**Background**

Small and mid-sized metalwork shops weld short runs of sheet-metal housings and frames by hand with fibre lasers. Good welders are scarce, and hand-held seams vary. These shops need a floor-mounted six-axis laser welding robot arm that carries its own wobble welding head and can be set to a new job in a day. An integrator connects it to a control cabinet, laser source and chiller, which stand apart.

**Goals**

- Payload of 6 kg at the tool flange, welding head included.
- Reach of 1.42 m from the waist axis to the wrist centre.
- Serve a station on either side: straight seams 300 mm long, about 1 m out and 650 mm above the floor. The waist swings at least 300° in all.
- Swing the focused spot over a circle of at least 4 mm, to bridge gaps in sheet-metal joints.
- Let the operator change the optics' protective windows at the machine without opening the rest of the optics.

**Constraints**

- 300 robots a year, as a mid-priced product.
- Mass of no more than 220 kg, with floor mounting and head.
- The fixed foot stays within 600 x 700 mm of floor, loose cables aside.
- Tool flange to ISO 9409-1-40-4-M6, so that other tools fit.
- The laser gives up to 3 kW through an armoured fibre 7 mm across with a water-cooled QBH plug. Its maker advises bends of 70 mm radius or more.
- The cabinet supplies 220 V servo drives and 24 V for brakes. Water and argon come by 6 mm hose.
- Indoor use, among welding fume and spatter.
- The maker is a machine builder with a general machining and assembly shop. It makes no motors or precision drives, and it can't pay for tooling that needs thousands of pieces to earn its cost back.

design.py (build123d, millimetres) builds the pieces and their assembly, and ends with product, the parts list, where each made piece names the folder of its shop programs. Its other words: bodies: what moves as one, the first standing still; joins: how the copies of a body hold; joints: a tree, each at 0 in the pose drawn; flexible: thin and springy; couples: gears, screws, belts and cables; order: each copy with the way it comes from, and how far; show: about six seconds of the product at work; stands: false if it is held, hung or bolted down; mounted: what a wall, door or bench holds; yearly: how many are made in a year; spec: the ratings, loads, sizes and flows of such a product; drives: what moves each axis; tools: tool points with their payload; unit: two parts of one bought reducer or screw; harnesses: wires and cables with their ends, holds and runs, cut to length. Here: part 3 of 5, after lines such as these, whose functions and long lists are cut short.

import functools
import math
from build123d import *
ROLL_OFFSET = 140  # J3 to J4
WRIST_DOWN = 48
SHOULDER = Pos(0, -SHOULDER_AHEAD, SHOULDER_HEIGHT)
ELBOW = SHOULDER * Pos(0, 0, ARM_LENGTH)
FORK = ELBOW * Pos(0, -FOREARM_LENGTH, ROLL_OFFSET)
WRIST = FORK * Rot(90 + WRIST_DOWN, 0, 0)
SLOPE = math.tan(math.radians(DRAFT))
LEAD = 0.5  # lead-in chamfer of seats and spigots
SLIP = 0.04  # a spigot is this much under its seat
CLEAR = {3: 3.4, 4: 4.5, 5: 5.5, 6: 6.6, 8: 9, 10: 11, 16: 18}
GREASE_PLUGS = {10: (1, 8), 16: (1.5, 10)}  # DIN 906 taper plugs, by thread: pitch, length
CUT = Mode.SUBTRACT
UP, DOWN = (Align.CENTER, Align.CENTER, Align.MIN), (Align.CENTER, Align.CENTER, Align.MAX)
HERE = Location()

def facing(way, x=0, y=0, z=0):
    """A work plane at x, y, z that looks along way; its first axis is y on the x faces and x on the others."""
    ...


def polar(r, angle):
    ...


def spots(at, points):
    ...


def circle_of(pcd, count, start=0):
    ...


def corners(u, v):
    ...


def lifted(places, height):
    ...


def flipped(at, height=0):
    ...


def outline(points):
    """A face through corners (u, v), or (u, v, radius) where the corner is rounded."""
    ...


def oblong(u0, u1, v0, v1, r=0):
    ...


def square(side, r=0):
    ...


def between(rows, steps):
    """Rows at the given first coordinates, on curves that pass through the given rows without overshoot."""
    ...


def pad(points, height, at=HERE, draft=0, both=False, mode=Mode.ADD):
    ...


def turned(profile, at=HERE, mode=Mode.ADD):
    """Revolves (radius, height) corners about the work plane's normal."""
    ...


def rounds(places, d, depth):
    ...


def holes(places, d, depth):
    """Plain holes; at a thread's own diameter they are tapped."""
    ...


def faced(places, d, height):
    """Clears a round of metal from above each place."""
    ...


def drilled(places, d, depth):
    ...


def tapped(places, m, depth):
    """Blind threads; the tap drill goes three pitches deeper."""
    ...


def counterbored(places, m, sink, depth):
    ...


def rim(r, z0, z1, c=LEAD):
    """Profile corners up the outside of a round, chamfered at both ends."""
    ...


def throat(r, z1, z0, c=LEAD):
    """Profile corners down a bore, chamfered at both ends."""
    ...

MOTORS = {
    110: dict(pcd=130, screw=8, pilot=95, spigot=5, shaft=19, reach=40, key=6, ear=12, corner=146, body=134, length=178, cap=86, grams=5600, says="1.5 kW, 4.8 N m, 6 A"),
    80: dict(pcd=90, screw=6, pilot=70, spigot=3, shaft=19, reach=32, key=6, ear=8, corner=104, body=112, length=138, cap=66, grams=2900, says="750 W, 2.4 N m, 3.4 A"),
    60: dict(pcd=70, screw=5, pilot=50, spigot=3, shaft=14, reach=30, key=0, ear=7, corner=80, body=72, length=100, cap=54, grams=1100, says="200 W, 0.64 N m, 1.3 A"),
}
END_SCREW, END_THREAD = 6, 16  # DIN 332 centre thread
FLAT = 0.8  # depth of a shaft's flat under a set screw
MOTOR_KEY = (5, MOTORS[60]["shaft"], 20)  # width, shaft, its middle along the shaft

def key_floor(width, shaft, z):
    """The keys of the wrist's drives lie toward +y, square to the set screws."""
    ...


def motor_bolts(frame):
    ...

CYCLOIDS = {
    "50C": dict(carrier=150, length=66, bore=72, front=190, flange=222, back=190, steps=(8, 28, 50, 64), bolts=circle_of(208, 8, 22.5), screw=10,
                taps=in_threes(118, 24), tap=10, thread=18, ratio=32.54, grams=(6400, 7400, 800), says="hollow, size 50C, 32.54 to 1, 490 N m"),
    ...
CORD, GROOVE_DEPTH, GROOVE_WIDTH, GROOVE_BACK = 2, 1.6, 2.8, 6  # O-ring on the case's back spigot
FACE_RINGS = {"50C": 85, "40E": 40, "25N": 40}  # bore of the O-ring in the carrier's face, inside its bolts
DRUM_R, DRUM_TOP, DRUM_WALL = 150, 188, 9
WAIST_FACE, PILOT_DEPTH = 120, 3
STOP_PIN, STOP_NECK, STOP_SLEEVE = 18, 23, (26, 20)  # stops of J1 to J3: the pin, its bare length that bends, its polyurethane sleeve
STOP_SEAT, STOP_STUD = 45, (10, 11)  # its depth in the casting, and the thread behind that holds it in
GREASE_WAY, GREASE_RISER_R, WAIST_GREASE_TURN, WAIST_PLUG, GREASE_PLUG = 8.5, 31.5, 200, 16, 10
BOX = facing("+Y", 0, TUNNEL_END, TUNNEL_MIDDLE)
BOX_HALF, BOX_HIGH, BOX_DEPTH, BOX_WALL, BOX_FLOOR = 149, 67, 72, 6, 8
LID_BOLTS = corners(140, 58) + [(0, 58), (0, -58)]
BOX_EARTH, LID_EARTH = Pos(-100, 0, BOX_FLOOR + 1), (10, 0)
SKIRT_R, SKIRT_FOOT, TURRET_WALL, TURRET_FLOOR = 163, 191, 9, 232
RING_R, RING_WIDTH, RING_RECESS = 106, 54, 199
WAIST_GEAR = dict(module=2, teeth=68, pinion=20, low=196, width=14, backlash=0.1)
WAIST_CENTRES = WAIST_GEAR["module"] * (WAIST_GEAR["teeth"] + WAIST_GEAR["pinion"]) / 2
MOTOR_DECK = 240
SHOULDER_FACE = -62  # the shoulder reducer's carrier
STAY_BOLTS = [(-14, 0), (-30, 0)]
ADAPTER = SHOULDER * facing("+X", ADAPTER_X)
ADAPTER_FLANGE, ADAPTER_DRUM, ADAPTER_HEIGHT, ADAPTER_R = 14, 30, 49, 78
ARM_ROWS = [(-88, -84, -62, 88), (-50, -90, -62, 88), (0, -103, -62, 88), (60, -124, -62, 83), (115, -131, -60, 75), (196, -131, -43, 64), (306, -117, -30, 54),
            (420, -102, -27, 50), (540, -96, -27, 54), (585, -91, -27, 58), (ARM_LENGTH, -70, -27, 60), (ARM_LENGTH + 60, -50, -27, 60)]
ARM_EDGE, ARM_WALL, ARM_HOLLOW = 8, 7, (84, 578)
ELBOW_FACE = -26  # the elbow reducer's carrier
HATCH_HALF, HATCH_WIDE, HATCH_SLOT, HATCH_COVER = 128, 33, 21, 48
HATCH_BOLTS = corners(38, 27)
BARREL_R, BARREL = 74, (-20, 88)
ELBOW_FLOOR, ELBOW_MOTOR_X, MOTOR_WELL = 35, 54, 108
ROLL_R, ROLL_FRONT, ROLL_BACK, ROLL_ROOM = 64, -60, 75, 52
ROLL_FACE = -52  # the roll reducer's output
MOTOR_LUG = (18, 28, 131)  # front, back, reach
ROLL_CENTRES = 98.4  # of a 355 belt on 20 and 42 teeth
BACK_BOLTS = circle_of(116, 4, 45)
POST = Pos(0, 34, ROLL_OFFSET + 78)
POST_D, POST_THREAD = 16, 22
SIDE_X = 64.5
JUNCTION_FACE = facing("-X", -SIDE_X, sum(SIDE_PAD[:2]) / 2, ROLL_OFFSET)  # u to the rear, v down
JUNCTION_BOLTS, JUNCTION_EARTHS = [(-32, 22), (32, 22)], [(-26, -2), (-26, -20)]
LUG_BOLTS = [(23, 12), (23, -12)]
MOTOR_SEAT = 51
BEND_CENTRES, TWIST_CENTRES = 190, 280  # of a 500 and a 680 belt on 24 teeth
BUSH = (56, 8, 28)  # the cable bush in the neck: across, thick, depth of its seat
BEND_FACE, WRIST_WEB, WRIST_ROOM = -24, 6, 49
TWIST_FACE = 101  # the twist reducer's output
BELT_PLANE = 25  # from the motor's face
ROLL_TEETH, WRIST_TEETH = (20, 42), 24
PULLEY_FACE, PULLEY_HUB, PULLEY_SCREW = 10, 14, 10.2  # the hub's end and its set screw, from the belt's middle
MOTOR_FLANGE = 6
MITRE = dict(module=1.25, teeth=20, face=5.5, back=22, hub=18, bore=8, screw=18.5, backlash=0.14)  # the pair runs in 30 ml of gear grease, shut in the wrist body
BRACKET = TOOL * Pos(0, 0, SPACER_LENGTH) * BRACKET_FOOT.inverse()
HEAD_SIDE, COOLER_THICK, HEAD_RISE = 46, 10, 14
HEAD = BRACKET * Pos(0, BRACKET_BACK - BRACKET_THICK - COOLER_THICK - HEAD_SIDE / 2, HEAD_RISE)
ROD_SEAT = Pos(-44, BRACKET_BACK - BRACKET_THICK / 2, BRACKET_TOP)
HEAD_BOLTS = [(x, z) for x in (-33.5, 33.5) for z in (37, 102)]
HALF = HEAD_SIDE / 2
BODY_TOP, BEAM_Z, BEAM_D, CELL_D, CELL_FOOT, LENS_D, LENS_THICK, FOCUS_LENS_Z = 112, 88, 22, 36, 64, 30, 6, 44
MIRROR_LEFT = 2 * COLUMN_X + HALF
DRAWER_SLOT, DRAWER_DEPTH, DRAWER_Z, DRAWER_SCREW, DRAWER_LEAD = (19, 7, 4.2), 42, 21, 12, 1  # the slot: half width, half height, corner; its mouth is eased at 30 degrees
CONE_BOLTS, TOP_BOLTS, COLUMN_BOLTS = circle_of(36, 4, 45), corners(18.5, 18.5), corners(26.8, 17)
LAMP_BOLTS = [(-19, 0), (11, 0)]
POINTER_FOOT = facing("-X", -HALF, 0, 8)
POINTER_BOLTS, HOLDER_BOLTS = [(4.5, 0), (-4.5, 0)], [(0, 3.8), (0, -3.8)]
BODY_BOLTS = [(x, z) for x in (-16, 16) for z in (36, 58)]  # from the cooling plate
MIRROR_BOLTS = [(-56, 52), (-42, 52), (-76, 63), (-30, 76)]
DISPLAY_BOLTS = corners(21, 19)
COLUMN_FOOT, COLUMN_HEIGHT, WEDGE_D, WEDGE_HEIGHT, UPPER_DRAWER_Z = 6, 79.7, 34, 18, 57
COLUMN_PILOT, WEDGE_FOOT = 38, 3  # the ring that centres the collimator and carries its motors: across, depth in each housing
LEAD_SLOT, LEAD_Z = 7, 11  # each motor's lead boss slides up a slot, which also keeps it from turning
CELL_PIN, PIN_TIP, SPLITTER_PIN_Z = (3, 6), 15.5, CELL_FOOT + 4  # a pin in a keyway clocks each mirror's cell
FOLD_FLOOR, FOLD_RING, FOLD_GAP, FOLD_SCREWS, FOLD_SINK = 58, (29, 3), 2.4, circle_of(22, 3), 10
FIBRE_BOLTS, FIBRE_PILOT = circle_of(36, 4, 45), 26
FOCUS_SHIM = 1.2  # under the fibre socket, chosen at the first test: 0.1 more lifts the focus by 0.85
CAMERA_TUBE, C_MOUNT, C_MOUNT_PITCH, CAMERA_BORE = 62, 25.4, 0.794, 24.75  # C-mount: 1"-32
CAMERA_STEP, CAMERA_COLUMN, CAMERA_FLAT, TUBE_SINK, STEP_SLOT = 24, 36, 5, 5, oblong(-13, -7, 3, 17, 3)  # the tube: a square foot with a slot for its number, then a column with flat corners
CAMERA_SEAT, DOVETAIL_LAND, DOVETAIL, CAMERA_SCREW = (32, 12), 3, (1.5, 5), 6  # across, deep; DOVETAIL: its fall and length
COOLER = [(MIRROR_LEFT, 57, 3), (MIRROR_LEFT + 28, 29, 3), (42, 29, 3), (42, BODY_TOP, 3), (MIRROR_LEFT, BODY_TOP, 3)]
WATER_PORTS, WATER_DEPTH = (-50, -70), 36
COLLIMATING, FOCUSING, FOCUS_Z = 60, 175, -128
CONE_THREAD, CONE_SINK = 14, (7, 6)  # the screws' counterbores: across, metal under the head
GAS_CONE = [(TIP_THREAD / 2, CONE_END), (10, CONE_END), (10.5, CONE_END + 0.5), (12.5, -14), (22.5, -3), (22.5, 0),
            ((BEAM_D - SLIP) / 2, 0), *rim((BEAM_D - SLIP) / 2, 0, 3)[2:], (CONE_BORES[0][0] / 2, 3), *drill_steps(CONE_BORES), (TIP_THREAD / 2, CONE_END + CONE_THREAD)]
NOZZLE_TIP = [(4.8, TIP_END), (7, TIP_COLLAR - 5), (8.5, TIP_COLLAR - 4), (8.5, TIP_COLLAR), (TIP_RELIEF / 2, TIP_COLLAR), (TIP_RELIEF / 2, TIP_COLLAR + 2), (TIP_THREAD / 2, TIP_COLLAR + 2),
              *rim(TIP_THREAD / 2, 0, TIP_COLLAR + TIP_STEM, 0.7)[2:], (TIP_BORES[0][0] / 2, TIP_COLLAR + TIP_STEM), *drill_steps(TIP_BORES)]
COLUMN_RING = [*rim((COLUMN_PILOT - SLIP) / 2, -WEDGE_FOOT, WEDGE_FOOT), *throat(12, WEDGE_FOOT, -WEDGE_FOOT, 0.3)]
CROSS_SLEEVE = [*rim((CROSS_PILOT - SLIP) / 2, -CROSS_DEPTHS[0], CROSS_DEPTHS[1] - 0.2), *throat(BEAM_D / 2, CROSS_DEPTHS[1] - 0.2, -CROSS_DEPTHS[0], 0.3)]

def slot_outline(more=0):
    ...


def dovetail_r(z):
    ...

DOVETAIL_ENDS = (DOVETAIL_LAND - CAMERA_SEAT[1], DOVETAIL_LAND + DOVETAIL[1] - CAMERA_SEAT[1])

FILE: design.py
CAMERA_RING = [*rim((CAMERA_SEAT[0] - SLIP) / 2, -CAMERA_SEAT[1], 0)[:2], *((dovetail_r(z), z) for z in DOVETAIL_ENDS), (dovetail_r(DOVETAIL_ENDS[1]), 0), (CAMERA_BORE / 2, 0), (CAMERA_BORE / 2, -CAMERA_SEAT[1])]
CAMERA_THREAD = 7


def make_camera_ring():
    with BuildPart() as ring:
        turned(CAMERA_RING)
        rounds([HERE], C_MOUNT, CAMERA_THREAD)
    return ring.part


def water_ports():
    """Inlet, outlet and the plugged cross passage."""
    y = HALF + COOLER_THICK / 2
    return [Pos(x, y, BODY_TOP) for x in WATER_PORTS] + [facing("-X", MIRROR_LEFT, y, BODY_TOP - WATER_DEPTH + 3)]


def make_cooling_plate():
    with BuildPart() as plate:
        pad(COOLER, -COOLER_THICK, facing("-Y", y=HALF))
        holes(spots(facing("-Y", y=HALF), HEAD_BOLTS), 6, COOLER_THICK)
        counterbored([facing("+Y", x, HALF + COOLER_THICK, z) for x, z in BODY_BOLTS + MIRROR_BOLTS], 4, 4.5, COOLER_THICK)
        drilled(water_ports(), 5, WATER_DEPTH)
        holes(water_ports(), 6, 8)
    return plate.part


DRAWER_FRONT, DRAWER_PLAY, DRAWER_THICK, GASKET = oblong(-22.5, 22.5, -11, 18, 3), 0.1, 4, (1, 0.8)  # the gasket: as cut, as squeezed when the tongue is home
DRAWER_FACE, DRAWER_TOP = facing("-Y", y=-HALF - GASKET[1]), DRAWER_SLOT[1] - DRAWER_PLAY
WINDOW, WINDOW_SEAT, WINDOW_RING, RING_PITCH = (30, 5), -3, (27.5, 32, 3), 1
SEAL_GROOVE = (WINDOW[0] / 2 - CORD, WINDOW[0] / 2 - CORD + GROOVE_WIDTH, DRAWER_SLOT[1] - GROOVE_DEPTH)  # radii, floor; the ring sits tight on its inner wall


def make_drawer():
    """Origin on the beam, in the middle of its slot. The window is screwed up against one O-ring; a second seals on the slot's roof."""
    under = facing("-Z", z=-DRAWER_TOP)
    with BuildPart() as drawer:
        pad(slot_outline(-DRAWER_PLAY), -GASKET[1] - DRAWER_DEPTH, DRAWER_FACE)
        pad(DRAWER_FRONT, DRAWER_THICK, DRAWER_FACE)
        holes([under], WINDOW[0] + 0.1, DRAWER_TOP + WINDOW_SEAT + WINDOW[1] + GROOVE_DEPTH)
        holes([under], WINDOW_RING[1] - RING_PITCH, DRAWER_TOP + WINDOW_SEAT + 3)
        holes([under], WINDOW_RING[1], DRAWER_TOP + WINDOW_SEAT + 1.3)
        holes([under], BEAM_D, 2 * DRAWER_TOP)
        turned(oblong(*SEAL_GROOVE, DRAWER_TOP), mode=CUT)
        holes([DRAWER_FACE * Pos(0, DRAWER_SCREW, DRAWER_THICK)], 4, DRAWER_THICK)
    return drawer.part


def make_drawer_gasket():
    with BuildPart() as gasket:
        pad(DRAWER_FRONT, GASKET[0])
        pad(slot_outline(-DRAWER_PLAY), GASKET[0], mode=CUT)
        holes([Pos(0, DRAWER_SCREW, GASKET[0])], CLEAR[4], GASKET[0])
    return gasket.part


def make_column_ring():
    with BuildPart() as ring:
        turned(COLUMN_RING)
    return ring.part


def make_cross_sleeve():
    with BuildPart() as sleeve:
        turned(CROSS_SLEEVE)
    return sleeve.part


def make_focus_shim():
    with BuildPart() as shim:
        turned(oblong(FIBRE_PILOT / 2 + 0.3, 22, 0, FOCUS_SHIM))
        holes(spots(Pos(0, 0, FOCUS_SHIM), FIBRE_BOLTS), CLEAR[3], FOCUS_SHIM)
    return shim.part


SPACER_FOOT = FOCUS_LENS_Z + LENS_THICK + GROOVE_DEPTH
LENS_SPACER = [*rim(LENS_D / 2 - 0.05, 0, CELL_FOOT - SPACER_FOOT, 0.3), *throat(12.5, CELL_FOOT - SPACER_FOOT, 0, 0.3)]


def make_lens_spacer():
    with BuildPart() as ring:
        turned(LENS_SPACER)
    return ring.part

def make_gas_cone():
    with BuildPart() as cone:
        turned(GAS_CONE)
        holes(spots(HERE, CONE_BOLTS), CLEAR[3], CONE_SINK[1])
        rounds(spots(Pos(0, 0, -CONE_SINK[1]), CONE_BOLTS), CONE_SINK[0], 10)
    return cone.part


def make_nozzle_tip():
    with BuildPart() as tip:
        turned(NOZZLE_TIP)
    return tip.part


STRIP_THICK = 6
POINTER_D, POINTER_TILT, POINTER_Z = 9, 22, -33
POINTER_BAR, POINTER_HALF, POINTER_HIGH, POINTER_SLIT = (-59, -14), 8, 13, 1  # the level clamp: its ends, half its width, its height, its slit
POINTER_AIM = Pos((FOCUS_Z - POINTER_Z) * math.tan(math.radians(POINTER_TILT)), 0, POINTER_Z) * Rot(0, 180 - POINTER_TILT, 0)  # the pilot beam crosses the welding beam at its focus
PINCH_SCREW, PINCH_SINK = facing("-Y", -52, -POINTER_HALF, POINTER_Z), 2
STAY_END, HOLDER_SINK = facing("-Z", -HALF - STRIP_THICK / 2, 0, POINTER_Z + POINTER_HIGH / 2), 3.5


def make_pointer_stay():
    with BuildPart() as stay:
        top = POINTER_FOOT.position.Z + 6
        pad([(-POINTER_HALF, STAY_END.position.Z), (POINTER_HALF, STAY_END.position.Z), (POINTER_HALF, top, 3), (-POINTER_HALF, top, 3)], STRIP_THICK, facing("+X", -HALF - STRIP_THICK))
        holes(spots(POINTER_FOOT * Pos(0, 0, STRIP_THICK), POINTER_BOLTS), CLEAR[3], STRIP_THICK)
        tapped(spots(STAY_END, HOLDER_BOLTS), 3, 8)
    return stay.part


def make_pointer_holder():
    (left, right), jaw = POINTER_BAR, POINTER_HALF - POINTER_SLIT / 2
    with BuildPart() as holder:
        pad(oblong(left, right, POINTER_Z - POINTER_HIGH / 2, POINTER_Z + POINTER_HIGH / 2, 2), POINTER_HALF, facing("-Y"), both=True)
        holes([POINTER_AIM * Pos(0, 0, POINTER_HIGH)], POINTER_D + 0.05, 2 * POINTER_HIGH)
        pad(oblong(left, POINTER_AIM.position.X, POINTER_Z - POINTER_HIGH, POINTER_Z + POINTER_HIGH), POINTER_SLIT / 2, facing("-Y"), both=True, mode=CUT)
        counterbored([PINCH_SCREW], 3, PINCH_SINK, jaw)
        holes([flipped(PINCH_SCREW, -2 * POINTER_HALF)], 3, jaw + POINTER_SLIT)
        counterbored(spots(STAY_END * Pos(0, 0, POINTER_HIGH), HOLDER_BOLTS), 3, HOLDER_SINK, POINTER_HIGH)
    return holder.part


# ---------------------------------------------------------------- bought parts of the head
def make_lens(focal_length):
    r, curve = LENS_D / 2, 0.45 * focal_length
    crown = LENS_THICK + curve - math.sqrt(curve ** 2 - (r - 2.5) ** 2)
    with BuildPart() as lens:
        with BuildSketch(Plane.XZ):
            with BuildLine():
                Polyline((r - 2.5, LENS_THICK), (r, LENS_THICK), (r, 0), (0, 0), (0, crown))
                RadiusArc((0, crown), (r - 2.5, LENS_THICK), curve)
            make_face()
        revolve(axis=Axis.Z)
    return lens.part


def cell_keyway(z0, z1):
    half = CELL_PIN[0] / 2 + 0.01
    pad(oblong(-half, half, PIN_TIP - 0.5, CELL_D), z1 - z0, Pos(0, 0, z0), mode=CUT)


def make_splitter_cell():
    """A sleeve that holds a 45 degree plate facing +x; it goes in upside down."""
    high = BODY_TOP - CELL_FOOT
    with BuildPart() as cell:
        turned([*rim(CELL_D / 2 - 0.02, 0, high), (12, high), (12, 0)])
        faced([facing("+X", z=BEAM_Z - CELL_FOOT)], 20, CELL_D)
        cell_keyway(high - 8, high)
    return cell.part


FOLD_BASE, FOLD_THREAD = facing("-Z", z=FOLD_FLOOR + FOLD_GAP - CELL_FOOT), 8.5


def make_mirror_cell():
    """A cup with a short land at its foot, on which it rocks."""
    low, high, r = FOLD_BASE.position.Z, BODY_TOP - CELL_FOOT - WEDGE_FOOT - 2, CELL_D / 2
    with BuildPart() as cell:
        turned([(0, low), *rim(r - 0.02, low, low + 2.5), (r - 1.2, low + 3.2), (r - 1.2, high), (12, high), (12, 7), (0, 7)])
        faced([facing("+X", z=BEAM_Z - CELL_FOOT)], 20, CELL_D)
        cell_keyway(low, low + 7)
        holes(spots(FOLD_BASE, FOLD_SCREWS), 3, FOLD_THREAD)
    return cell.part


def make_mirror():
    with BuildPart() as mirror_plate:
        turned(oblong(0, 12, 0, BODY_TOP - CELL_FOOT))
        pad(square(60), -3, Pos(0, 0, BEAM_Z - CELL_FOOT) * Rot(0, 45, 0), mode=Mode.INTERSECT)
    return mirror_plate.part


def make_wedge_stator():
    with BuildPart() as stator:
        turned([(11.1, 0), *rim((WEDGE_D - SLIP) / 2, 0, WEDGE_HEIGHT), (11.1, WEDGE_HEIGHT), (11.1, WEDGE_HEIGHT - 4), (13.2, WEDGE_HEIGHT - 4), (13.2, 4), (11.1, 4)])
        turned(oblong(0, LEAD_SLOT / 2 - 0.05, 15, HALF - 3), facing("-Y", z=LEAD_Z))
    return stator.part


def make_wedge_rotor():
    with BuildPart() as rotor:
        turned([(9, 1), (11, 1), (11, 4.1), (13, 4.1), (13, WEDGE_HEIGHT - 4.1), (11, WEDGE_HEIGHT - 4.1), (11, WEDGE_HEIGHT - 2), (9, WEDGE_HEIGHT - 2)])
    return rotor.part


def make_wedge():
    with BuildPart() as wedge:
        turned(oblong(0, 9, 7, 12))
        pad(square(30), 5, Pos(0, 0, 11) * Rot(0, 1, 0), mode=CUT)
    return wedge.part


FIBRE_SOCKET_HEIGHT, FIBRE_PLUG_HEIGHT = 32, 20  # the plug's tail is part of its cable
NIPPLE_R, NIPPLE_Z = 25, 6.5
NIPPLES = [Rot(0, 0, turn) * facing("+X", NIPPLE_R, 0, NIPPLE_Z) for turn in (130, 310)]  # mouths of the plug's water inlet and outlet
PLUG_FOOT = COLUMN_HEIGHT + FOCUS_SHIM + FIBRE_SOCKET_HEIGHT


def make_fibre_socket():
    with BuildPart() as socket:
        turned([(8, -4), *rim((FIBRE_PILOT - SLIP) / 2, -4, 0)[:2], ((FIBRE_PILOT - SLIP) / 2, 0), *rim(22, 0, 4), (14, 4), (14, 14), *rim(15, 14, 21), (14, 21), (14, 23), *rim(15, 23, FIBRE_SOCKET_HEIGHT), (8, FIBRE_SOCKET_HEIGHT)])
        holes(spots(Pos(0, 0, 4), FIBRE_BOLTS), CLEAR[3], 4)
    return socket.part


def make_fibre_plug():
    """Water-cooled. The fibre ends 13 behind its nose and 55.3 from the collimating lens; with the silica window between them that counts as 53.75, and puts the beam's focus at FOCUS_Z."""
    with BuildPart() as plug:
        turned([(0, -24), (6, -24), (8, -18), (8, 0), (11, 0), (11, 13), (5, FIBRE_PLUG_HEIGHT), (0, FIBRE_PLUG_HEIGHT)])
        for mouth in NIPPLES:
            turned([(0, -NIPPLE_R + 9), (3.5, -NIPPLE_R + 9), (3.5, -12), *rim(4.5, -12, 0), (0, 0)], mouth)
            turned([(0, 0), (3, 0), (3, -11), (1.5, -11), (1.5, 7 - NIPPLE_R), (0, 7 - NIPPLE_R)], mouth, CUT)
        turned(oblong(5, 9, NIPPLE_Z - 3, NIPPLE_Z + 3), mode=CUT)
    return plug.part


KNOB, KNOB_NECK, KNOB_SHANK = (10, 8), 5.5, 11.5


def make_drawer_knob():
    """Captive: undone from the housing, its thread runs into the drawer's front, and it pulls the drawer."""
    r, high = KNOB[0] / 2, KNOB[1]
    with BuildPart() as knob:
        turned([(0, -KNOB_SHANK), *rim(2, -KNOB_SHANK, -KNOB_NECK), (1.5, 0), (4, 0), (4, high - 6), *rim(r, high - 6, high), (0, high)])
        with PolarLocations(r + 0.2, 18):
            Cylinder(0.6, high, align=UP, mode=CUT)
    return knob.part


def make_window_ring():
    with BuildPart() as ring:
        turned(oblong(WINDOW_RING[0] / 2, WINDOW_RING[1] / 2, -WINDOW_RING[2], 0))
        pad(oblong(-20, 20, -0.6, 0.6), 0.8, Pos(0, 0, -WINDOW_RING[2]), mode=CUT)
    return ring.part


CAMERA = (44, 6, 40, 92)  # side; top of the mount, of the lens block, of the camera
LENS_FRONT, LENS_BACK, LENS_STEPS = -20, 15, ((26, 37), (37, 28))  # the lens block steps down to the rear, over its focus slide: back and top of each step
FOCUS_KNOB = facing("-Z", 15, 30, CAMERA[1])


def make_camera_mount():
    half = CAMERA[0] / 2
    with BuildPart() as mount:
        pad(oblong(-half, half, LENS_FRONT, CAMERA_COLUMN / 2, 2), CAMERA[1])
        pad(oblong(0, half, 0, LENS_STEPS[-1][0], 2), -1, Pos(0, 0, CAMERA[1]))
        turned([(9, -5), *rim(C_MOUNT / 2, -5, 0)[:2], (C_MOUNT / 2, 0), (9, 0)])
        turned([(0, 0), (3, 0), (3, 2), *rim(5.5, 2, 9), (0, 9)], FOCUS_KNOB)
        rounds(spots(FOCUS_KNOB * Pos(0, 0, 9), circle_of(11.4, 12)), 1.2, 7)
    return mount.part


def make_camera_lens():
    half, foot, top = CAMERA[0] / 2, CAMERA[1], CAMERA[2]
    front = facing("-Y", 0, LENS_FRONT, (foot + top) / 2 - 1)
    with BuildPart() as block:
        pad(oblong(-half, half, LENS_FRONT + 3, LENS_BACK), top - foot, Pos(0, 0, foot))
        chamfer(block.edges().filter_by(Axis.Z), 1)
        for back, high in LENS_STEPS:
            pad(oblong(-half, half, LENS_BACK, back, 1.5), high - foot, Pos(0, 0, foot))
        pad(oblong(2 - half, half - 2, -15, 15, 2), -3, front)  # cover of the filter slot
        for at in spots(front, corners(15, 10)) + spots(facing("+X", half, 0, 29), [(-10, 0), (6, 0)]):  # its screws, and those that centre the crosshair
            turned(oblong(2, 2.6, -1, 0), at, CUT)
            pad(hexagon(2), -1.5, at, mode=CUT)
    return block.part


def make_camera():
    foot, top = CAMERA[2:]
    with BuildPart() as camera:
        turned([(0, foot), (13, foot), (13, foot + 2), *rim(16, foot + 2, top - 10, 1), (15, top - 9), *rim(16, top - 8.5, top - 3, 1), (5, top - 3), (5, top), (0, top)])
    return camera.part


DRIVER_DEPTH, DRIVER_SINK, SCREEN = 12, 2, oblong(-17, 17, -3, 14, 1)
DRIVER_HALF, DRIVER_TOP, DRIVER_FOOT, TERMINAL_FOOT, TERMINAL_DEPTH = 28, 29, -28, -47, 7


def make_wobble_driver():
    """A case with a raised display panel and a drip ledge, and under it a flatter terminal cover that follows the housing's bevel."""
    case, front = DRIVER_DEPTH - 2.5, Pos(0, 0, DRIVER_DEPTH)
    with BuildPart() as driver:
        pad(oblong(-DRIVER_HALF, DRIVER_HALF, DRIVER_FOOT, DRIVER_TOP, 2), case)
        chamfer(driver.faces().sort_by(Axis.Z)[-1].edges(), 0.8)
        pad(oblong(-25, 25, -23, 24, 2), DRIVER_DEPTH)
        pad(oblong(1 - DRIVER_HALF, DRIVER_HALF - 1, DRIVER_FOOT + 1, DRIVER_FOOT + 3), DRIVER_DEPTH)
        cover = [(-DRIVER_HALF + 1, DRIVER_FOOT), (-9, TERMINAL_FOOT, 2), (24, TERMINAL_FOOT, 2), (24, DRIVER_FOOT)]
        pad(cover, TERMINAL_DEPTH)
        pad(oblong(-DRIVER_HALF, DRIVER_HALF, DRIVER_FOOT - 2.5, DRIVER_FOOT), -2, Pos(0, 0, TERMINAL_DEPTH), mode=CUT)  # the gap over the cover
        pad(oblong(-DRIVER_HALF, DRIVER_HALF, TERMINAL_FOOT, TERMINAL_FOOT + 3), -1.5, Pos(0, 0, TERMINAL_DEPTH), mode=CUT)  # and its lip
        pad(SCREEN, -1.5, front, mode=CUT)
        with BuildPart(mode=CUT):  # seam of the case
            pad(oblong(-40, 40, DRIVER_FOOT + 0.5, 40), 0.8, Pos(0, 0, 1.5))
            pad(oblong(0.6 - DRIVER_HALF, DRIVER_HALF - 0.6, DRIVER_FOOT - 2, DRIVER_TOP - 0.6, 1.4), 0.8, Pos(0, 0, 1.5), mode=CUT)
        counterbored(spots(front, DISPLAY_BOLTS), 3, DRIVER_SINK, DRIVER_DEPTH)
    return driver.part


def make_screen():
    with BuildPart() as screen:
        pad(SCREEN, 1.2, Pos(0, 0, DRIVER_DEPTH - 1.5))
    return screen.part


# the gooseneck's line, on the head's side: along y, up, outward
LAMP_LINE = [(4, 6, 7), (1, 40, 7), (-14, 100, 8), (-22, 160, 9), (-18, 215, 9), (-25, 258, 7)]


def make_lamp():
    with BuildPart() as lamp:
        with BuildLine() as line:
            Spline(*LAMP_LINE, tangents=[(0, 1, 0), (-0.15, 1, 0)])
        with BuildSketch(Plane(LAMP_LINE[0], z_dir=(0, 1, 0))):
            Circle(3.5)
        sweep(path=line.line)
        pad(oblong(-23, 15, -5, 5, 3), 3)
        pad(oblong(-6, 8, -6, 8, 2), 13)
        turned([(0, -4), (3.6, -4), (3.6, 8), (5, 8), (5, 12), (12, 12, 2), (12, 26), (11.3, 26), (11.3, 27), (12, 27), (12, 33, 6), (6, 41, 3), (0, 41)], Plane(LAMP_LINE[-1], z_dir=(-0.1, 1, 0)).location)
        holes(spots(Pos(0, 0, 3), LAMP_BOLTS), CLEAR[3], 3)
    return lamp.part


def make_pointer():
    with BuildPart() as pointer:
        turned([(0, -11), *rim(POINTER_D / 2, -11, 11), (3.5, 11), (3, 16, 1.5), (0, 16)])
    return pointer.part


FITTING_HEIGHT, ELBOW_MOUTH = 16, (0, 17, 10)


def make_fitting():
    with BuildPart() as fitting:
        turned([(1.5, -5), *rim(3, -5, 0)[:2], (3, 0), *rim(4.8, 0, FITTING_HEIGHT - 3), (3.8, FITTING_HEIGHT - 3), (3.8, FITTING_HEIGHT - 1.5), (4.8, FITTING_HEIGHT - 1.5),
                (4.8, FITTING_HEIGHT), (3, FITTING_HEIGHT), (3, 3), (1.5, 3)])
    return fitting.part


def make_hose_elbow(r):
    with BuildPart() as elbow:
        turned([(0, -5), *rim(3, -5, 0)[:2], (3, 0), (r, 0), (r, 16, 3), (0, 16)])
        turned([(0, 0), (r - 0.5, 0), *rim(r - 0.5, 0, ELBOW_MOUTH[1])[2:], (0, ELBOW_MOUTH[1])], facing("+Y", z=ELBOW_MOUTH[2]))
        holes([Pos(0, 0, ELBOW_MOUTH[2] + 1)], 3, 20)
        holes([facing("+Y", *ELBOW_MOUTH)], 6, ELBOW_MOUTH[1])
    return elbow.part


# ---------------------------------------------------------------- flat sheet pieces
LID_THICK = 2.5
LID = oblong(-BOX_HALF, BOX_HALF, -BOX_HIGH, BOX_HIGH, 8)
LID_SOCKETS = [(-70, 32), (-70, -32)]  # motor cable, encoder cable; their hoods are 58 wide over the levers
SOCKET_CUTOUT, SOCKET_BOLTS = (82, 35), corners(51.5, 16)  # heavy-duty housing, size 16B
CELL_ROWS, CELL_PLUS, HOLDER_PEGS = (26, 6, -14), 14, [(-2.75, -6), (-49.23, 6)]  # Keystone 2460 holders
BOARD_AT, BOARD_SIZE, BOARD_BOLTS, BOARD_STANDOFF, BOARD_THICK = (80, 0), (90, 92), corners(40, 41), 8, 1.6


def make_lid():
    top = Pos(0, 0, LID_THICK)
    with BuildPart() as lid:
        pad(LID, LID_THICK)
        holes(spots(top, LID_BOLTS), CLEAR[5], LID_THICK)
        for socket in spots(top, LID_SOCKETS):
            with Locations(socket):
                Box(*SOCKET_CUTOUT, LID_THICK, align=DOWN, mode=CUT)
            holes(spots(socket, SOCKET_BOLTS), CLEAR[4], LID_THICK)
        holes([top * Pos(*LID_EARTH)], CLEAR[4], LID_THICK)
        holes(spots(top * Pos(*BOARD_AT), BOARD_BOLTS), CLEAR[3], LID_THICK)
    return lid.part


def make_battery_board():
    with BuildPart() as board:
        Box(*BOARD_SIZE, BOARD_THICK, align=UP)
        holes(spots(Pos(0, 0, BOARD_THICK), BOARD_BOLTS), 3.2, BOARD_THICK)
        holes([peg for y in CELL_ROWS for peg in spots(Pos(CELL_PLUS, y, BOARD_THICK), HOLDER_PEGS)], 2.64, BOARD_THICK)
    return board.part


def make_hatch_cover():
    with BuildPart() as cover:
        pad(oblong(-HATCH_COVER, HATCH_COVER, -HATCH_WIDE, HATCH_WIDE, 5), LID_THICK)
        holes(spots(Pos(0, 0, LID_THICK), HATCH_BOLTS), CLEAR[4], LID_THICK)
    return cover.part


GROMMET_AT, GROMMET = (24, 22), (10, 16, 22)  # bore, panel hole, rim


def make_elbow_cover():
    with BuildPart() as cover:
        Cylinder(ROLL_R, LID_THICK, align=UP)
        holes(spots(Pos(0, 0, LID_THICK), BACK_BOLTS), CLEAR[4], LID_THICK)
        holes([Pos(*GROMMET_AT, LID_THICK)], GROMMET[1], LID_THICK)
    return cover.part


BUNDLE_D, ELBOW_CONDUIT_D, CONDUIT_D = 15, 25, 28
CLIP_BAND, CLIP_WIDE, CLIP_LINER, CLIP_LEG, CLIP_TAB = 1, 15, 1.8, 10, 2.2  # CLIP_LEG: from the bundle to the screw
BUSH_BORE, BUSH_SLIT = 8.5, 1  # it is opened at the slit and put round the wires; its seat then closes it on them


def make_cable_bush():
    with BuildPart() as bush:
        turned(oblong(BUSH_BORE / 2, BUSH[0] / 2 + 0.4, 0, BUSH[1]))
        pad(oblong(0, BUSH[0], -BUSH_SLIT / 2, BUSH_SLIT / 2), BUSH[1], mode=CUT)
    return bush.part


# ---------------------------------------------------------------- bent sheet pieces
def flange_section(edge, thick, radius, height):
    """A flange that bends up from a flat whose outer edge would be at u = edge."""
    return [(edge - thick - radius - 1, 0), (edge, 0, radius + thick), (edge, height), (edge - thick, height), (edge - thick, thick, radius), (edge - thick - radius - 1, thick)]


STAY = dict(heel=-39, edge=16, half=12, height=175, clip=165, radius=8)


def make_cable_stay():
    with BuildPart() as stay:
        pad(oblong(STAY["heel"], STAY["edge"] - STRIP_THICK - STAY["radius"], -STAY["half"], STAY["half"]), STRIP_THICK)
        pad(flange_section(STAY["edge"], STRIP_THICK, STAY["radius"], STAY["height"]), STAY["half"], facing("-Y"), both=True)
        holes(spots(Pos(0, 0, STRIP_THICK), STAY_BOLTS), CLEAR[5], STRIP_THICK)
        holes([facing("+X", STAY["edge"], 0, STAY["clip"])], 6, STRIP_THICK)
    return stay.part


# The sleeve ends over the fibre plug, far enough to the side to pass the forearm. It is tied to a rod that leads its pull into the bracket
PACK_D, FIBRE_D = 30, 7
SLEEVE_MOUTH = HEAD * Pos(-102, 46, 370) * Rot(0, 0, 135) * Rot(0, 40, 0)
ROD_D, ROD_THREAD, ROD_RUNOUT, ROD_BEND, ROD_NUT = 8, 14, 8, 16, (13, 4)
ROD_RISE, ROD_TIE = 135, (-32, 4)  # its upright; the ends of its last leg, from the tie
ROD = BRACKET * ROD_SEAT


def rod_line():
    """Up behind the camera, across to the sleeve, and along under it."""
    under = ROD.inverse() * SLEEVE_MOUTH * Pos((PACK_D + ROD_D) / 2, 0)
    return [Vector(0, 0, -ROD_THREAD), Vector(0, 0, ROD_RISE), *((under * Pos(0, 0, z)).position for z in ROD_TIE)]


def make_bundle_rod():
    with BuildPart() as rod:
        with BuildLine() as path:
            FilletPolyline(*rod_line(), radius=ROD_BEND)
        with BuildSketch(Plane.XY.offset(-ROD_THREAD)):
            Circle(ROD_D / 2)
        sweep(path=path.line)
        chamfer(rod.faces().filter_by(GeomType.PLANE).edges(), LEAD)
    return rod.part


TRAY_THICK, TRAY_FRONT, TRAY_HALF = 1.2, -12, 43.5
JUNCTION_ANGLE, JUNCTION_HALF, JUNCTION_DROP = (70, 40, 8), 40, 48  # the junction box's floor: its section, half its length, its underside below the roll axis
JUNCTION_OUT = JUNCTION_ANGLE[0] + 2 * TRAY_THICK
JUNCTION_SCREWS = [facing(way, u, JUNCTION_DROP - JUNCTION_ANGLE[2] / 2, out) for way, u in (("-X", -JUNCTION_HALF), ("+X", JUNCTION_HALF)) for out in (6, JUNCTION_ANGLE[0] - 8)]
GLAND_AT, GLAND_THREAD, GLAND_LENGTH = facing("+Y", -18, JUNCTION_DROP, 44), (25, 1.5), 24  # M25 x 1.5 conduit entry
# Origin in the middle of the outer side, z toward the elbow, u to the rear. sides: the flanges' directions.
MOTOR_BOX = dict(half=35, height=MOTOR_LUG[2] + TRAY_THICK - SIDE_X - 1, sides=(90, 180, 270))
MOTOR_BOX_HOLES = [(u - TRAY_FRONT - MOTOR_BOX["half"], v) for u, v in LUG_BOLTS]
JUNCTION_BOX = dict(half=JUNCTION_HALF + TRAY_THICK, height=JUNCTION_OUT - 0.2, sides=(0, 180, 90))
JUNCTION_COVER = flipped(Pos(0, JUNCTION_DROP + 2 - TRAY_HALF + 2 * TRAY_THICK), JUNCTION_OUT)  # it laps the floor by 2
JUNCTION_HOLES = [JUNCTION_COVER.inverse() * at for at in lifted(JUNCTION_SCREWS, TRAY_THICK)]
CORNER_EAR, CORNER_RELIEF = TRAY_THICK - 0.1, 2 * TRAY_THICK + 0.6  # the flanges widen to close the corners; seams and reliefs are filled with sealant


def make_tray(half, height, sides):
    bend = 2 * TRAY_THICK
    with BuildPart() as tray:
        pad(oblong(bend - half, half - bend * (0 in sides), bend - TRAY_HALF, TRAY_HALF - bend), TRAY_THICK)
        for side in sides:
            edge, span = (TRAY_HALF, half) if side % 180 else (half, TRAY_HALF)
            pad(flange_section(edge, TRAY_THICK, TRAY_THICK, height), span - bend, Rot(0, 0, side) * facing("-Y"), both=True)
    return tray.part


def make_motor_box():
    with BuildPart() as box:
        add(make_tray(**MOTOR_BOX))
        pad(oblong(MOTOR_BOX["half"] - 2 * TRAY_THICK, 60, -60, 60), 5, mode=CUT)  # open to the rear
        holes(spots(Pos(0, 0, TRAY_THICK), MOTOR_BOX_HOLES), CLEAR[4], TRAY_THICK)
    return box.part


def make_junction_box():
    with BuildPart() as box:
        add(make_tray(**JUNCTION_BOX))
        u, v = JUNCTION_HALF, TRAY_HALF - TRAY_THICK
        for side in (1, -1):
            for ear in (oblong(side * u, side * (u + TRAY_THICK), 0, v - TRAY_THICK + CORNER_EAR), oblong(0, side * (u - TRAY_THICK + CORNER_EAR), v, v + TRAY_THICK)):
                pad(ear, JUNCTION_BOX["height"] - CORNER_RELIEF, Pos(0, 0, CORNER_RELIEF))
        holes(JUNCTION_HOLES, CLEAR[4], TRAY_THICK)
    return box.part


def junction_angle():
    out, up, thick = JUNCTION_ANGLE
    with BuildPart() as angle:
        pad(oblong(-JUNCTION_HALF, JUNCTION_HALF, JUNCTION_DROP - up, JUNCTION_DROP), thick)
        pad(oblong(-JUNCTION_HALF, JUNCTION_HALF, JUNCTION_DROP - thick, JUNCTION_DROP), out)
    return angle.part


def make_junction_floor():
    """Origin on the elbow's faced pad."""
    thick = JUNCTION_ANGLE[2]
    with BuildPart() as floor:
        add(junction_angle())
        holes(spots(Pos(0, 0, thick), JUNCTION_BOLTS), CLEAR[6], thick)
        holes([GLAND_AT], GLAND_THREAD[0], thick)
        tapped(JUNCTION_SCREWS, 4, 8)
    return floor.part


def make_gland():
    """It latches in the conduit's corrugations, and seals on them."""
    r, stud = GLAND_THREAD[0] / 2, JUNCTION_ANGLE[2]
    with BuildPart() as gland:
        pad(hexagon(30), 6)
        turned([(0, -stud), *rim(r, -stud, 0, 1)[:2], (r, 0), (14.5, 0), (14.5, 9), *rim(16, 9, GLAND_LENGTH, 1), (0, GLAND_LENGTH)])
        turned([(0, GLAND_LENGTH), *throat(ELBOW_CONDUIT_D / 2, GLAND_LENGTH, 0, 1)[:2], (ELBOW_CONDUIT_D / 2, 4), (9.5, 4), *throat(9.5, 0, -stud, 1)[2:], (0, -stud)], mode=CUT)
    return gland.part


POST_HEIGHT, POST_RUNOUT = 226, 12
POST_TIE = ELBOW * POST * Rot(0, 0, 175) * Pos((POST_D + PACK_D) / 2, 0, 105) * Rot(20, 0, 0)  # the sleeve is tied to the post's far side, and leans back


def make_post():
    with BuildPart() as post:
        turned([(0, -POST_THREAD), *rim(POST_D / 2, -POST_THREAD, POST_HEIGHT), (0, POST_HEIGHT)])
    return post.part


# ---------------------------------------------------------------- standard parts
CAP_HEAD = {3: (5.5, 2.5), 4: (7, 3), 5: (8.5, 4), 6: (10, 5), 8: (13, 6), 10: (16, 8), 16: (24, 14)}  # head, key
EARTH_WASHER, SLOT_WASHER, NECK_WASHER, BASE_WASHER = (4.3, 8, 1.5), (4.3, 9, 0.8), (6.4, 11, 1.6), (17, 30, 3)
BUTTON_HEAD = {3: (5.7, 2), 4: (7.6, 2.5), 5: (9.5, 3), 6: (10.5, 4)}


def hexagon(across):
    return circle_of(across / math.cos(math.pi / 6), 6)


def make_cap_screw(m, length):
    head, key = CAP_HEAD[m]
    with BuildPart() as screw:
        turned([(0, -length), *rim(m / 2, -length, 0, min(0.12 * m, 0.6))[:2], (m / 2, 0), (head / 2, 0), *rim(head / 2, 0, m, 0.1 * m)[2:], (0, m)])
        pad(hexagon(key), -0.55 * m, Pos(0, 0, m), mode=CUT)
    return screw.part


def make_button_screw(m, length):
    head, key = BUTTON_HEAD[m]
    with BuildPart() as screw:
        turned([(0, -length), *rim(m / 2, -length, 0, 0.12 * m)[:2], (m / 2, 0), (head / 2, 0), (head / 2, 0.08 * m), (0.32 * head, 0.55 * m, 0.4 * m), (0, 0.55 * m)])
        pad(hexagon(key), -0.35 * m, Pos(0, 0, 0.55 * m), mode=CUT)
    return screw.part


def make_set_screw(m, length):
    with BuildPart() as screw:
        turned([(0, -length), *rim(m / 2, -length, 0, 0.12 * m)[:2], (m / 2, 0), (0, 0)])
        pad(hexagon(m / 2), -0.4 * length, mode=CUT)
    return screw.part


def make_grease_plug(m):
    """DIN 906: its 1:16 taper binds and seals in the port's parallel thread, with its end flush; that end is drawn at the port's size"""
    pitch, length = GREASE_PLUGS[m]
    with BuildPart() as plug:
        turned([(0, -length), *rim(m / 2 - length / 32, -length, 0, 0.6 * pitch)[:2], *rim(m / 2, -length, 0, 0.6 * pitch)[2:], (0, 0)])
        pad(hexagon(m / 2), -length / 2, mode=CUT)
    return plug.part


def make_nut(m, across, height):
    with BuildPart() as nut:
        pad(hexagon(across), height)
        faced([HERE], m, height)
    return nut.part


def make_ring(bore, outside, thick):
    with BuildPart() as ring:
        turned(oblong(bore / 2, outside / 2, 0, thick))
    return ring.part


def make_dowel(d, length):  # m6, in a hole reamed 0.01 under size
    with BuildPart() as pin:
        turned([(0, 0), *rim(d / 2, 0, length, 0.6), (0, length)])
    return pin.part


PIN_RUNOUT, PIN_PRESS = 1, 0.02  # a diamond pin's relief starts under the face that holds it; its p6 shank is over size


def make_diamond_pin(d, length, sunk):
    """Its free end is relieved to two lands, toward +x and -x, so that it only clocks what a round pin or a spigot centres."""
    land, play = d / 10, d / 250  # half a land's width; the head's clearance, which lets the hole lie d / 100 off across the lands
    with BuildPart() as pin:
        add(make_dowel(d + PIN_PRESS, length))
        turned(oblong((d - play) / 2, d, sunk - PIN_RUNOUT, length), mode=CUT)
        for turn in (0, 180):
            pad([(-d / 2, land), (0, 0.42 * d), (d / 2, land), (d / 2, d), (-d / 2, d)], length, Pos(0, 0, sunk - PIN_RUNOUT) * Rot(0, 0, turn), mode=CUT)
    return pin.part


def make_standoff(m, across, length, stud):
    with BuildPart() as standoff:
        pad(hexagon(across), length)
        holes([Pos(0, 0, length)], m, min(length, 12))
        if stud:
            turned([(0, -stud), *rim(m / 2, -stud, 0)[:2], (m / 2, 0), (0, 0)])
    return standoff.part


def make_inner_ring(bore, outside, width):
    r = (bore + 0.32 * (outside - bore)) / 2
    with BuildPart() as ring:
        turned([(r, 0), (r, 0.3 * width), (r - 0.6, width / 2), (r, 0.7 * width), (r, width), *throat(bore / 2, width, 0, 0.3)])
    return ring.part


def make_outer_ring(bore, outside, width):
    """With its balls and seals."""
    r, lip = (bore + 0.32 * (outside - bore)) / 2 + 0.06, (bore + 0.7 * (outside - bore)) / 2
    with BuildPart() as ring:
        turned([(r, 0.3), (lip, 0.3), (lip, 0), *rim(outside / 2, 0, width, 0.3), (lip, width), (lip, width - 0.3), (r, width - 0.3), (r, 0.7 * width), (r - 0.6, width / 2), (r, 0.3 * width)])
    return ring.part


def make_lip_seal(bore, outside, width):  # as pressed in; its rubber jacket is 0.25 over size
    r, big = bore / 2, outside / 2
    with BuildPart() as seal:
        turned([(r + 1.5, 0), *rim(big, 0, width), (big - 2, width), (big - 2, 2), (r + 2.8, 2), (r + 2.8, width - 0.4), (r + 1.6, width - 0.4), (r, 0.72 * width), (r + 1.4, 2)])
    return seal.part


def make_o_ring(bore, cord=CORD):
    with BuildPart() as ring:
        Torus((bore + cord) / 2, cord / 2)
    return ring.part


# Quenched and tempered, a pin bears its drive's peak torque (580 of 750 MPa at J1, 190 at J2, 300 at J3). An overrun at full speed (200 J at J1, 45 at J3) bends it by 16 degrees at most.
# The neck of J1's and J3's pins limits that blow to 30 kN, and the pressure in their seats to 260 MPa. The pins go in with threadlocker, and are screwed out by their flats to be renewed.
STOP_HEAD, STOP_FLATS, STOP_RELIEF, STOP_DIMPLE = (22, 4), 19, (7.7, 2.65), (6.8, 3)


def stop_pin_profile(neck):
    r, stud, relief, foot, end = (STOP_PIN - SLIP) / 2, STOP_STUD[0] / 2, STOP_RELIEF[0] / 2, -STOP_SEAT - STOP_STUD[1], neck + STOP_SLEEVE[1]
    return [(0, foot), *rim(stud, foot, 0, 1)[:2], (stud, -STOP_SEAT - STOP_RELIEF[1]), (relief, -STOP_SEAT - STOP_RELIEF[1]), (relief, -STOP_SEAT), *rim(r, -STOP_SEAT, 0)[:2], (r, end),
            (STOP_HEAD[0] / 2, end), *rim(STOP_HEAD[0] / 2, 0, end + STOP_HEAD[1])[2:], (0, end + STOP_HEAD[1])]


def make_stop_pin(neck):
    with BuildPart() as pin:
        turned(stop_pin_profile(neck))
        pad(oblong(-STOP_FLATS / 2, STOP_FLATS / 2, -STOP_PIN, STOP_PIN), 2 * STOP_SEAT, both=True, mode=Mode.INTERSECT)
        drilled([Pos(0, 0, neck + STOP_SLEEVE[1] + STOP_HEAD[1])], *STOP_DIMPLE)
    return pin.part


STOP_BORE = STOP_PIN - 0.5  # it is stretched onto its pin


def make_stop_sleeve():
    return make_ring(STOP_BORE, *STOP_SLEEVE)


def make_eye_bolt():
    """DIN 580 M8, for the turret with its drives (58 kg). The whole robot is hoisted by a DIN 580 M16 (700 kg) in the cable post's thread, which lies over its centre of mass."""
    with BuildPart() as eye:
        turned([(0, -13), *rim(4, -13, 0)[:2], (4, 0), (10, 0), (10, 3), (6, 6), (0, 6)])
        with Locations(facing("+X", z=20)):
            Torus(14, 4)
    return eye.part


SECOND_CLIP = Pos(0, 0, CLIP_TAB) * Rot(0, 0, 180)  # back to back with the first, on the same screw


def clip_eye(d):
    """From the screw to the bundle's axis."""
    return -d / 2 - CLIP_LEG, 0, d / 2 + CLIP_LINER + CLIP_BAND


def make_clip_band(d):
    x, _, z = clip_eye(d)
    r, bend, upper = z - CLIP_BAND / 2, 2, CLIP_TAB - CLIP_BAND / 2
    fall = math.degrees(math.asin((z - upper - bend) / (r + bend)))
    knee, end = x + polar(r + bend, fall)[0], CLIP_WIDE / 2
    with BuildPart() as band:
        with BuildLine(Plane.XZ) as path:
            Line((end, CLIP_BAND / 2), (x, CLIP_BAND / 2))
            CenterArc((x, z), r, -90, -270 - fall)
            CenterArc((knee, upper + bend), bend, 180 - fall, 90 + fall)
            Line((knee, upper), (end, upper))
        with BuildSketch(Plane((end, 0, CLIP_BAND / 2), (0, 1, 0), (-1, 0, 0))):
            Rectangle(CLIP_WIDE, CLIP_BAND)
        sweep(path=path.line)
        faced([HERE], 6.4, CLIP_TAB)
        fillet(band.edges().filter_by(Axis.Z).group_by(Axis.X)[-1], 6)
    return band.part


def make_clip_liner(d):
    x, _, z = clip_eye(d)
    with BuildPart() as liner:
        revolve(facing("+X", x) * outline(oblong(-CLIP_WIDE / 2 - 1, CLIP_WIDE / 2 + 1, CLIP_BAND, CLIP_BAND + CLIP_LINER)), Axis((x, 0, z), (0, 1, 0)), 305)
    return liner.part


def make_grommet():
    bore, hole, outside = (d / 2 for d in GROMMET)
    with BuildPart() as grommet:
        turned([(bore, -3, 1), (outside, -3, 2), (outside, 0), (hole, 0), (hole, LID_THICK), (outside, LID_THICK), (outside, LID_THICK + 3, 2), (bore, LID_THICK + 3, 1)])
    return grommet.part


INSERT_BACK, POLES = -14, [(7 * i - 31.5, 7 * k - 10.5) for i in range(10) for k in range(4)]
EARTH_CLAMPS = [(u, 5 * k - 12.5) for u in (-37, 37) for k in range(6)]  # on the insert's metal frame, which is one with the housing and the leading earth contacts


def make_lid_socket():
    """Bulkhead housing with two locking pegs a side; it has the pins, so that the live cable ends in sockets."""
    with BuildPart() as socket:
        pad(oblong(-56.5, 56.5, -21.5, 21.5, 4), 4)
        pad(oblong(-46.5, 46.5, -21.5, 21.5, 5), 28)
        pad(oblong(-43, 43, -18, 18, 3), 20, Pos(0, 0, 10), mode=CUT)
        pad(oblong(-39, 39, -16.5, 16.5, 2), 40, Pos(0, 0, INSERT_BACK))
        pad(oblong(-35, 35, -14.5, 14.5, 1), 12, Pos(0, 0, 14), mode=CUT)
        with Locations(*spots(Pos(0, 0, 14), POLES)):
            Cylinder(1.25, 9, align=UP)
        for side in (1, -1):
            pad(oblong(side * 37 - 1, side * 37 + 1, -6, 6), 2, Pos(0, 0, 26))  # earth contact, 5 ahead of the pins
            turned(oblong(0, 2.5, -25, 25), facing("+Y", side * 25, 0, 7.5))
        holes(spots(Pos(0, 0, 4), SOCKET_BOLTS), CLEAR[4], 4)
    return socket.part


SCALE_WIDE, SCALE_THICK, RING_SCALE_X, ELBOW_SCALE_X = 6, 0.5, 45, 13

ZERO_SCALES = {  # for a check of the zeros by eye: radius, slope of the casting, length
    "Base scale": (DRUM_R + 0.2, 0.023, 38), "Turret scale": (SKIRT_R + 0.05, 0, 38), "Ring scale": (RING_R - SLOPE * RING_SCALE_X, SLOPE, 24),
    "Elbow scale": (BARREL_R - SLOPE * ELBOW_SCALE_X, SLOPE, 24)}


def make_scale(r, slope, length):
    """A tick at each degree."""
    half, top = math.degrees(length / 2 / r), r - slope * SCALE_WIDE
    with BuildPart() as plate:
        revolve(Rot(0, 0, -half) * Rot(90, 0, 0) * outline([(r, 0), (r + SCALE_THICK, 0), (top + SCALE_THICK, SCALE_WIDE), (top, SCALE_WIDE)]), Axis.Z, 2 * half)
        for tick in range(-5, 6):
            pad(oblong(r + SCALE_THICK / 2, r + 1, -0.2, 0.2), SCALE_WIDE / (4 if tick % 5 else 2), Pos(0, 0, SCALE_WIDE / 2) * Rot(0, 0, tick), both=True, mode=CUT)
    return plate.part


def wrapped(circles, more=0):
    """Corners of a band drawn tight round circles (u, v, radius), taken anticlockwise."""
    normals = [math.atan2(b[1] - a[1], b[0] - a[0]) - math.acos((a[2] - b[2]) / math.dist(a[:2], b[:2])) for a, b in zip(circles, circles[1:] + circles[:1])]
    points = []
    for k, (u, v, r) in enumerate(circles):
        half = (normals[k] - normals[k - 1]) % math.tau / 2
        du, dv = polar((r + more) / math.cos(half), math.degrees(normals[k] - half))
        points.append((u + du, v + dv, r + more))
    return points


TIE_Z, TIE = 420, (4.8, 1.3)  # the cable tie round the upper arm: width, thickness


def make_cable_tie():
    _, outer, inner, half = between(ARM_ROWS, [TIE_Z])[0]
    side = half - ARM_EDGE
    inset = ARM_EDGE + SLOPE * side
    held = [(inner - inset, -side, ARM_EDGE), (inner - ARM_EDGE, 0, ARM_EDGE), (inner - inset, side, ARM_EDGE), (outer + inset, side, ARM_EDGE),
            (outer - CONDUIT_D / 2, 0, CONDUIT_D / 2), (outer + inset, -side, ARM_EDGE)]
    head = facing("+X", inner, 4 - side)
    with BuildPart() as tie:
        pad(wrapped(held, TIE[1]), TIE[0] / 2, both=True)
        pad(wrapped(held), TIE[0] / 2, both=True, mode=CUT)
        pad(square(8, 1), 5, head)
        pad(oblong(-TIE[1] / 2, TIE[1] / 2, -TIE[0] / 2, TIE[0] / 2), 18, head * Pos(0, -1, 2) * Rot(-40, 0, 0))
    return tie.part


# ---------------------------------------------------------------- where each copy sits, on which body, and in what order it goes in
# Cap screws are of class 12.9; in aluminium they are tightened as class 8.8 (M3 1.2, M4 2.8, M5 5.5, M6 9.5 N m), under half of what strips the castings' threads at the joints.
# Threads in mild steel are spared too: the small motors' M5 take 5.5 N m, and the base's M16 take 150 N m.
# Every screw and nut takes thread locker; plugs, fittings and the faces of the three large motors take sealant
PLACES, BODIES, JOINS = {}, {"base": []}, []


def point(at, *local):
    return [round(v, 3) for v in (at * Pos(*local)).position] if local else [round(v, 3) for v in at.position]


def way(at, local=(0, 0, 1)):
    return [round(v, 6) for v in (at * Pos(*local)).position - at.position]


def fit(body, name, *places):
    """Enters copies of a piece, and gives their names."""
    names = [f"{name}-{len(PLACES.setdefault(name, [])) + k + 1}" for k in range(len(places))]
    PLACES[name] += places
    BODIES.setdefault(body, []).extend(names)
    return names


def put(copies, along=None, travel=0):
    """A step: the copies come in along the work plane's normal, from behind it if travel is negative."""
    return {"put": copies, "from": way(along, (0, 0, math.copysign(1, travel))), "travel": abs(travel)} if travel else {"put": copies}


def one(body, name, at, travel=0, joined=None, how="press"):
    copy = fit(body, name, at)
    if joined:
        JOINS.append([copy[0], joined, how])
    return put(copy, at, travel)


def screws(body, m, length, places, kind="Cap"):
    return put(fit(body, f"{kind} screw M{m}x{length}", *places), places[0], length + 2)


def grease_plugs(body, places, m=GREASE_PLUG):
    return put(fit(body, f"Grease plug M{m}", *places), places[0], GREASE_PLUGS[m][1] + 2)


def singly(step):
    return [step | {"put": [copy]} for copy in step["put"]]


def group(name, steps, along, travel):
    return [{"group": name, "steps": steps}, put(["@" + name], along, travel)]


def servo(frame, body, rotor, at, turn=0):
    return put([c for part in ("Motor", "Brake", "Encoder") for c in fit(body, f"{part} {frame}", at)] + fit(rotor, f"Rotor {frame}", at * Rot(0, 0, turn)))


def servo_screws(frame, body, at, length):
    return screws(body, MOTORS[frame]["screw"], length, spots(flipped(at, -MOTORS[frame]["ear"]), motor_bolts(frame)))


def geared_servo(joint, frame, body, at):
    """A motor with its reducer's input gear on the key."""
    rotor = joint + " rotor"
    return [*group(joint + " motor", [servo(frame, body, rotor, at), put(fit(rotor, "Key", at), at * facing("+X"), 10), one(rotor, joint.title() + " input gear", at, 45),
                                      screws(rotor, END_SCREW, 20, [at * Pos(0, 0, MOTORS[frame]["reach"] + 8.5)]) | {"travel": 60}], at, -130),
            servo_screws(frame, body, at, {110: 25, 80: 20}[frame])]


def keyed(body, shaft, key):
    return one(body, f"Key {key[0]}", shaft * key_floor(*key), 6)


def stock_pulley(body, name, shaft, z, key):
    at = shaft * Pos(0, 0, z)
    return [keyed(body, shaft, key), one(body, name, at, 25), screws(body, 4, 5, [at * facing("+X", key[1] / 2 - FLAT + 5, 0, -PULLEY_SCREW)], "Set") | {"travel": 12}]


def belted_servo(joint, body, at, turn, flange, pulley):
    """A motor on its sliding flange, with its pulley; turn: where its sockets look."""
    motor = at * Rot(0, 0, turn)
    return [servo(60, body, joint + " rotor", motor), one(body, flange, at, 35), servo_screws(60, body, motor, 12) | {"travel": 110},
            *stock_pulley(joint + " rotor", pulley, motor, BELT_PLANE, MOTOR_KEY)]


def slot_screws(body, places):
    """They clamp a sliding motor flange, on washers that bridge its slots"""
    return [put(fit(body, "Washer M4", *places), places[0], 5), screws(body, 4, 16, lifted(places, SLOT_WASHER[2]))]


def cycloid_unit(joint, size, case, carrier, at, more=()):
    """With the O-rings that keep its grease in; case, carrier: their bodies."""
    name = joint.title()
    return [put([*fit(case, name + " reducer case", at), *fit(carrier, name + " reducer carrier", at), *more]),
            one(case, name + " O-ring", at * Pos(0, 0, CYCLOIDS[size]["steps"][3] - GROOVE_BACK), 25),
            one(carrier, f"Face O-ring {FACE_RINGS[size]}", at * Pos(0, 0, GROOVE_DEPTH / 2), -10)]


def wave_unit(joint, fixed, moving, at):
    name = joint.title()
    return fit(fixed, name + " reducer housing", at) + fit(moving, name + " reducer output", at) + fit(joint + " input", name + " reducer input", at)


def bearing(name, inner, outer, at, travel):
    """inner, outer: each ring's body and seat. The inner ring is pressed on; the outer one slides in, with retaining compound, or floats if no seat is named."""
    rings = fit(inner[0], name + " inner ring", at) + fit(outer[0], name + " outer ring", at)
    JOINS.extend([[rings[0], inner[1], "press"], *([rings[1], housing, "glue"] for housing in outer[1:])])
    return put(rings, at, travel)


def stop_pin(name, body, at, neck=STOP_NECK):
    pin, sunk = one(body, "Stop pin" if neck else "Short stop pin", at), STOP_SEAT + STOP_STUD[1] + 2
    return group(name, [pin, one(body, "Stop sleeve", at * Pos(0, 0, neck), -sunk - neck - STOP_SLEEVE[1], pin["put"][0])], at, sunk)


CLIPS, EARTHS = {}, {}


def earth(name, body, at):
    """A screw of its own, on a serrated washer that bites through the paint."""
    top = at * Pos(0, 0, EARTH_WASHER[2])
    steps = [one(body, "Earth washer", at, 5), screws(body, 4, 8, [top])]
    EARTHS[name] = (steps[1]["put"][0], top)
    return steps


def clip(name, body, at, d=CONDUIT_D, second=None):
    """second: the name of the dress pack's clip that shares the screw."""
    steps = []
    for name, place, d in [(name, at, d)] + [(second, at * SECOND_CLIP, PACK_D)] * bool(second):
        copies = fit(body, f"Clip band {d}", place) + fit(body, f"Clip liner {d}", place)
        CLIPS[name] = {"by": copies[1], "at": point(place, *clip_eye(d)), "along": way(place, (0, 1, 0))}
        steps.append(put(copies, at * facing("+X") if steps else at, 10))
    return steps + [screws(body, 6, 12 if second else 10, [at * Pos(0, 0, len(steps) * CLIP_TAB)], "Button")]


def stay(name, body, at, d, turn=0):
    return [*group(name + " stay", [one(body, "Cable stay", at), *clip(name, body, at * facing("+X", STAY["edge"], 0, STAY["clip"]) * Rot(0, 0, turn), d)], at, 40),
            screws(body, 5, 16, spots(at * Pos(0, 0, STRIP_THICK), STAY_BOLTS))]


WAIST_UNIT = Pos(0, 0, WAIST_FACE)
CENTRE_GEAR = Pos(0, 0, WAIST_GEAR["low"])
SHOULDER_UNIT = SHOULDER * facing("+X", SHOULDER_FACE)
ELBOW_UNIT = ELBOW * facing("+X", ELBOW_FACE)
ROLL_UNIT = ELBOW * facing("+Y", 0, ROLL_FACE, ROLL_OFFSET)
BEND_UNIT = FORK * facing("-X", BEND_FACE)
BEND_OUTPUT = WRIST * facing("-X", BEND_FACE)
TWIST_UNIT = flipped(WRIST, TWIST_FACE)
CROSS = WRIST * facing("+X")
CROSS_TURN = -(90 + WRIST_DOWN) % (360 / WRIST_TEETH)  # the cross shaft stands with its pulley in the belt's teeth
CROSS_GEAR = CROSS * Rot(0, 0, CROSS_TURN)
BEVEL = WRIST * Rot(0, 0, 180 / MITRE["teeth"] - CROSS_TURN)
ROLL_DRIVE = ELBOW * facing("-Y", ROLL_CENTRES, MOTOR_LUG[1] + MOTOR_FLANGE, ROLL_OFFSET)
BEND_DRIVE = FORK * facing("-X", -MOTOR_SEAT, BEND_CENTRES)
TWIST_DRIVE = FORK * facing("+X", MOTOR_SEAT, TWIST_CENTRES)
PINION_TURN = 180 / WAIST_GEAR["pinion"]
SERVOS = {  # frame, the body that carries it, its place
    "waist": (110, "turret", facing("-Z", 0, WAIST_CENTRES, MOTOR_DECK)),
    "shoulder": (110, "turret", flipped(ADAPTER, ADAPTER_HEIGHT)),
    "elbow": (80, "elbow", ELBOW * facing("-X", ELBOW_MOTOR_X)),
    "roll": (60, "elbow", ROLL_DRIVE * Rot(0, 0, -90)),
    "bend": (60, "forearm", BEND_DRIVE),
    "twist": (60, "forearm", TWIST_DRIVE),
}
ELBOW_BACK = ELBOW * facing("+Y", 0, ROLL_BACK, ROLL_OFFSET)
JUNCTION = ELBOW * JUNCTION_FACE
LID_AT = BOX * Pos(0, 0, BOX_DEPTH)
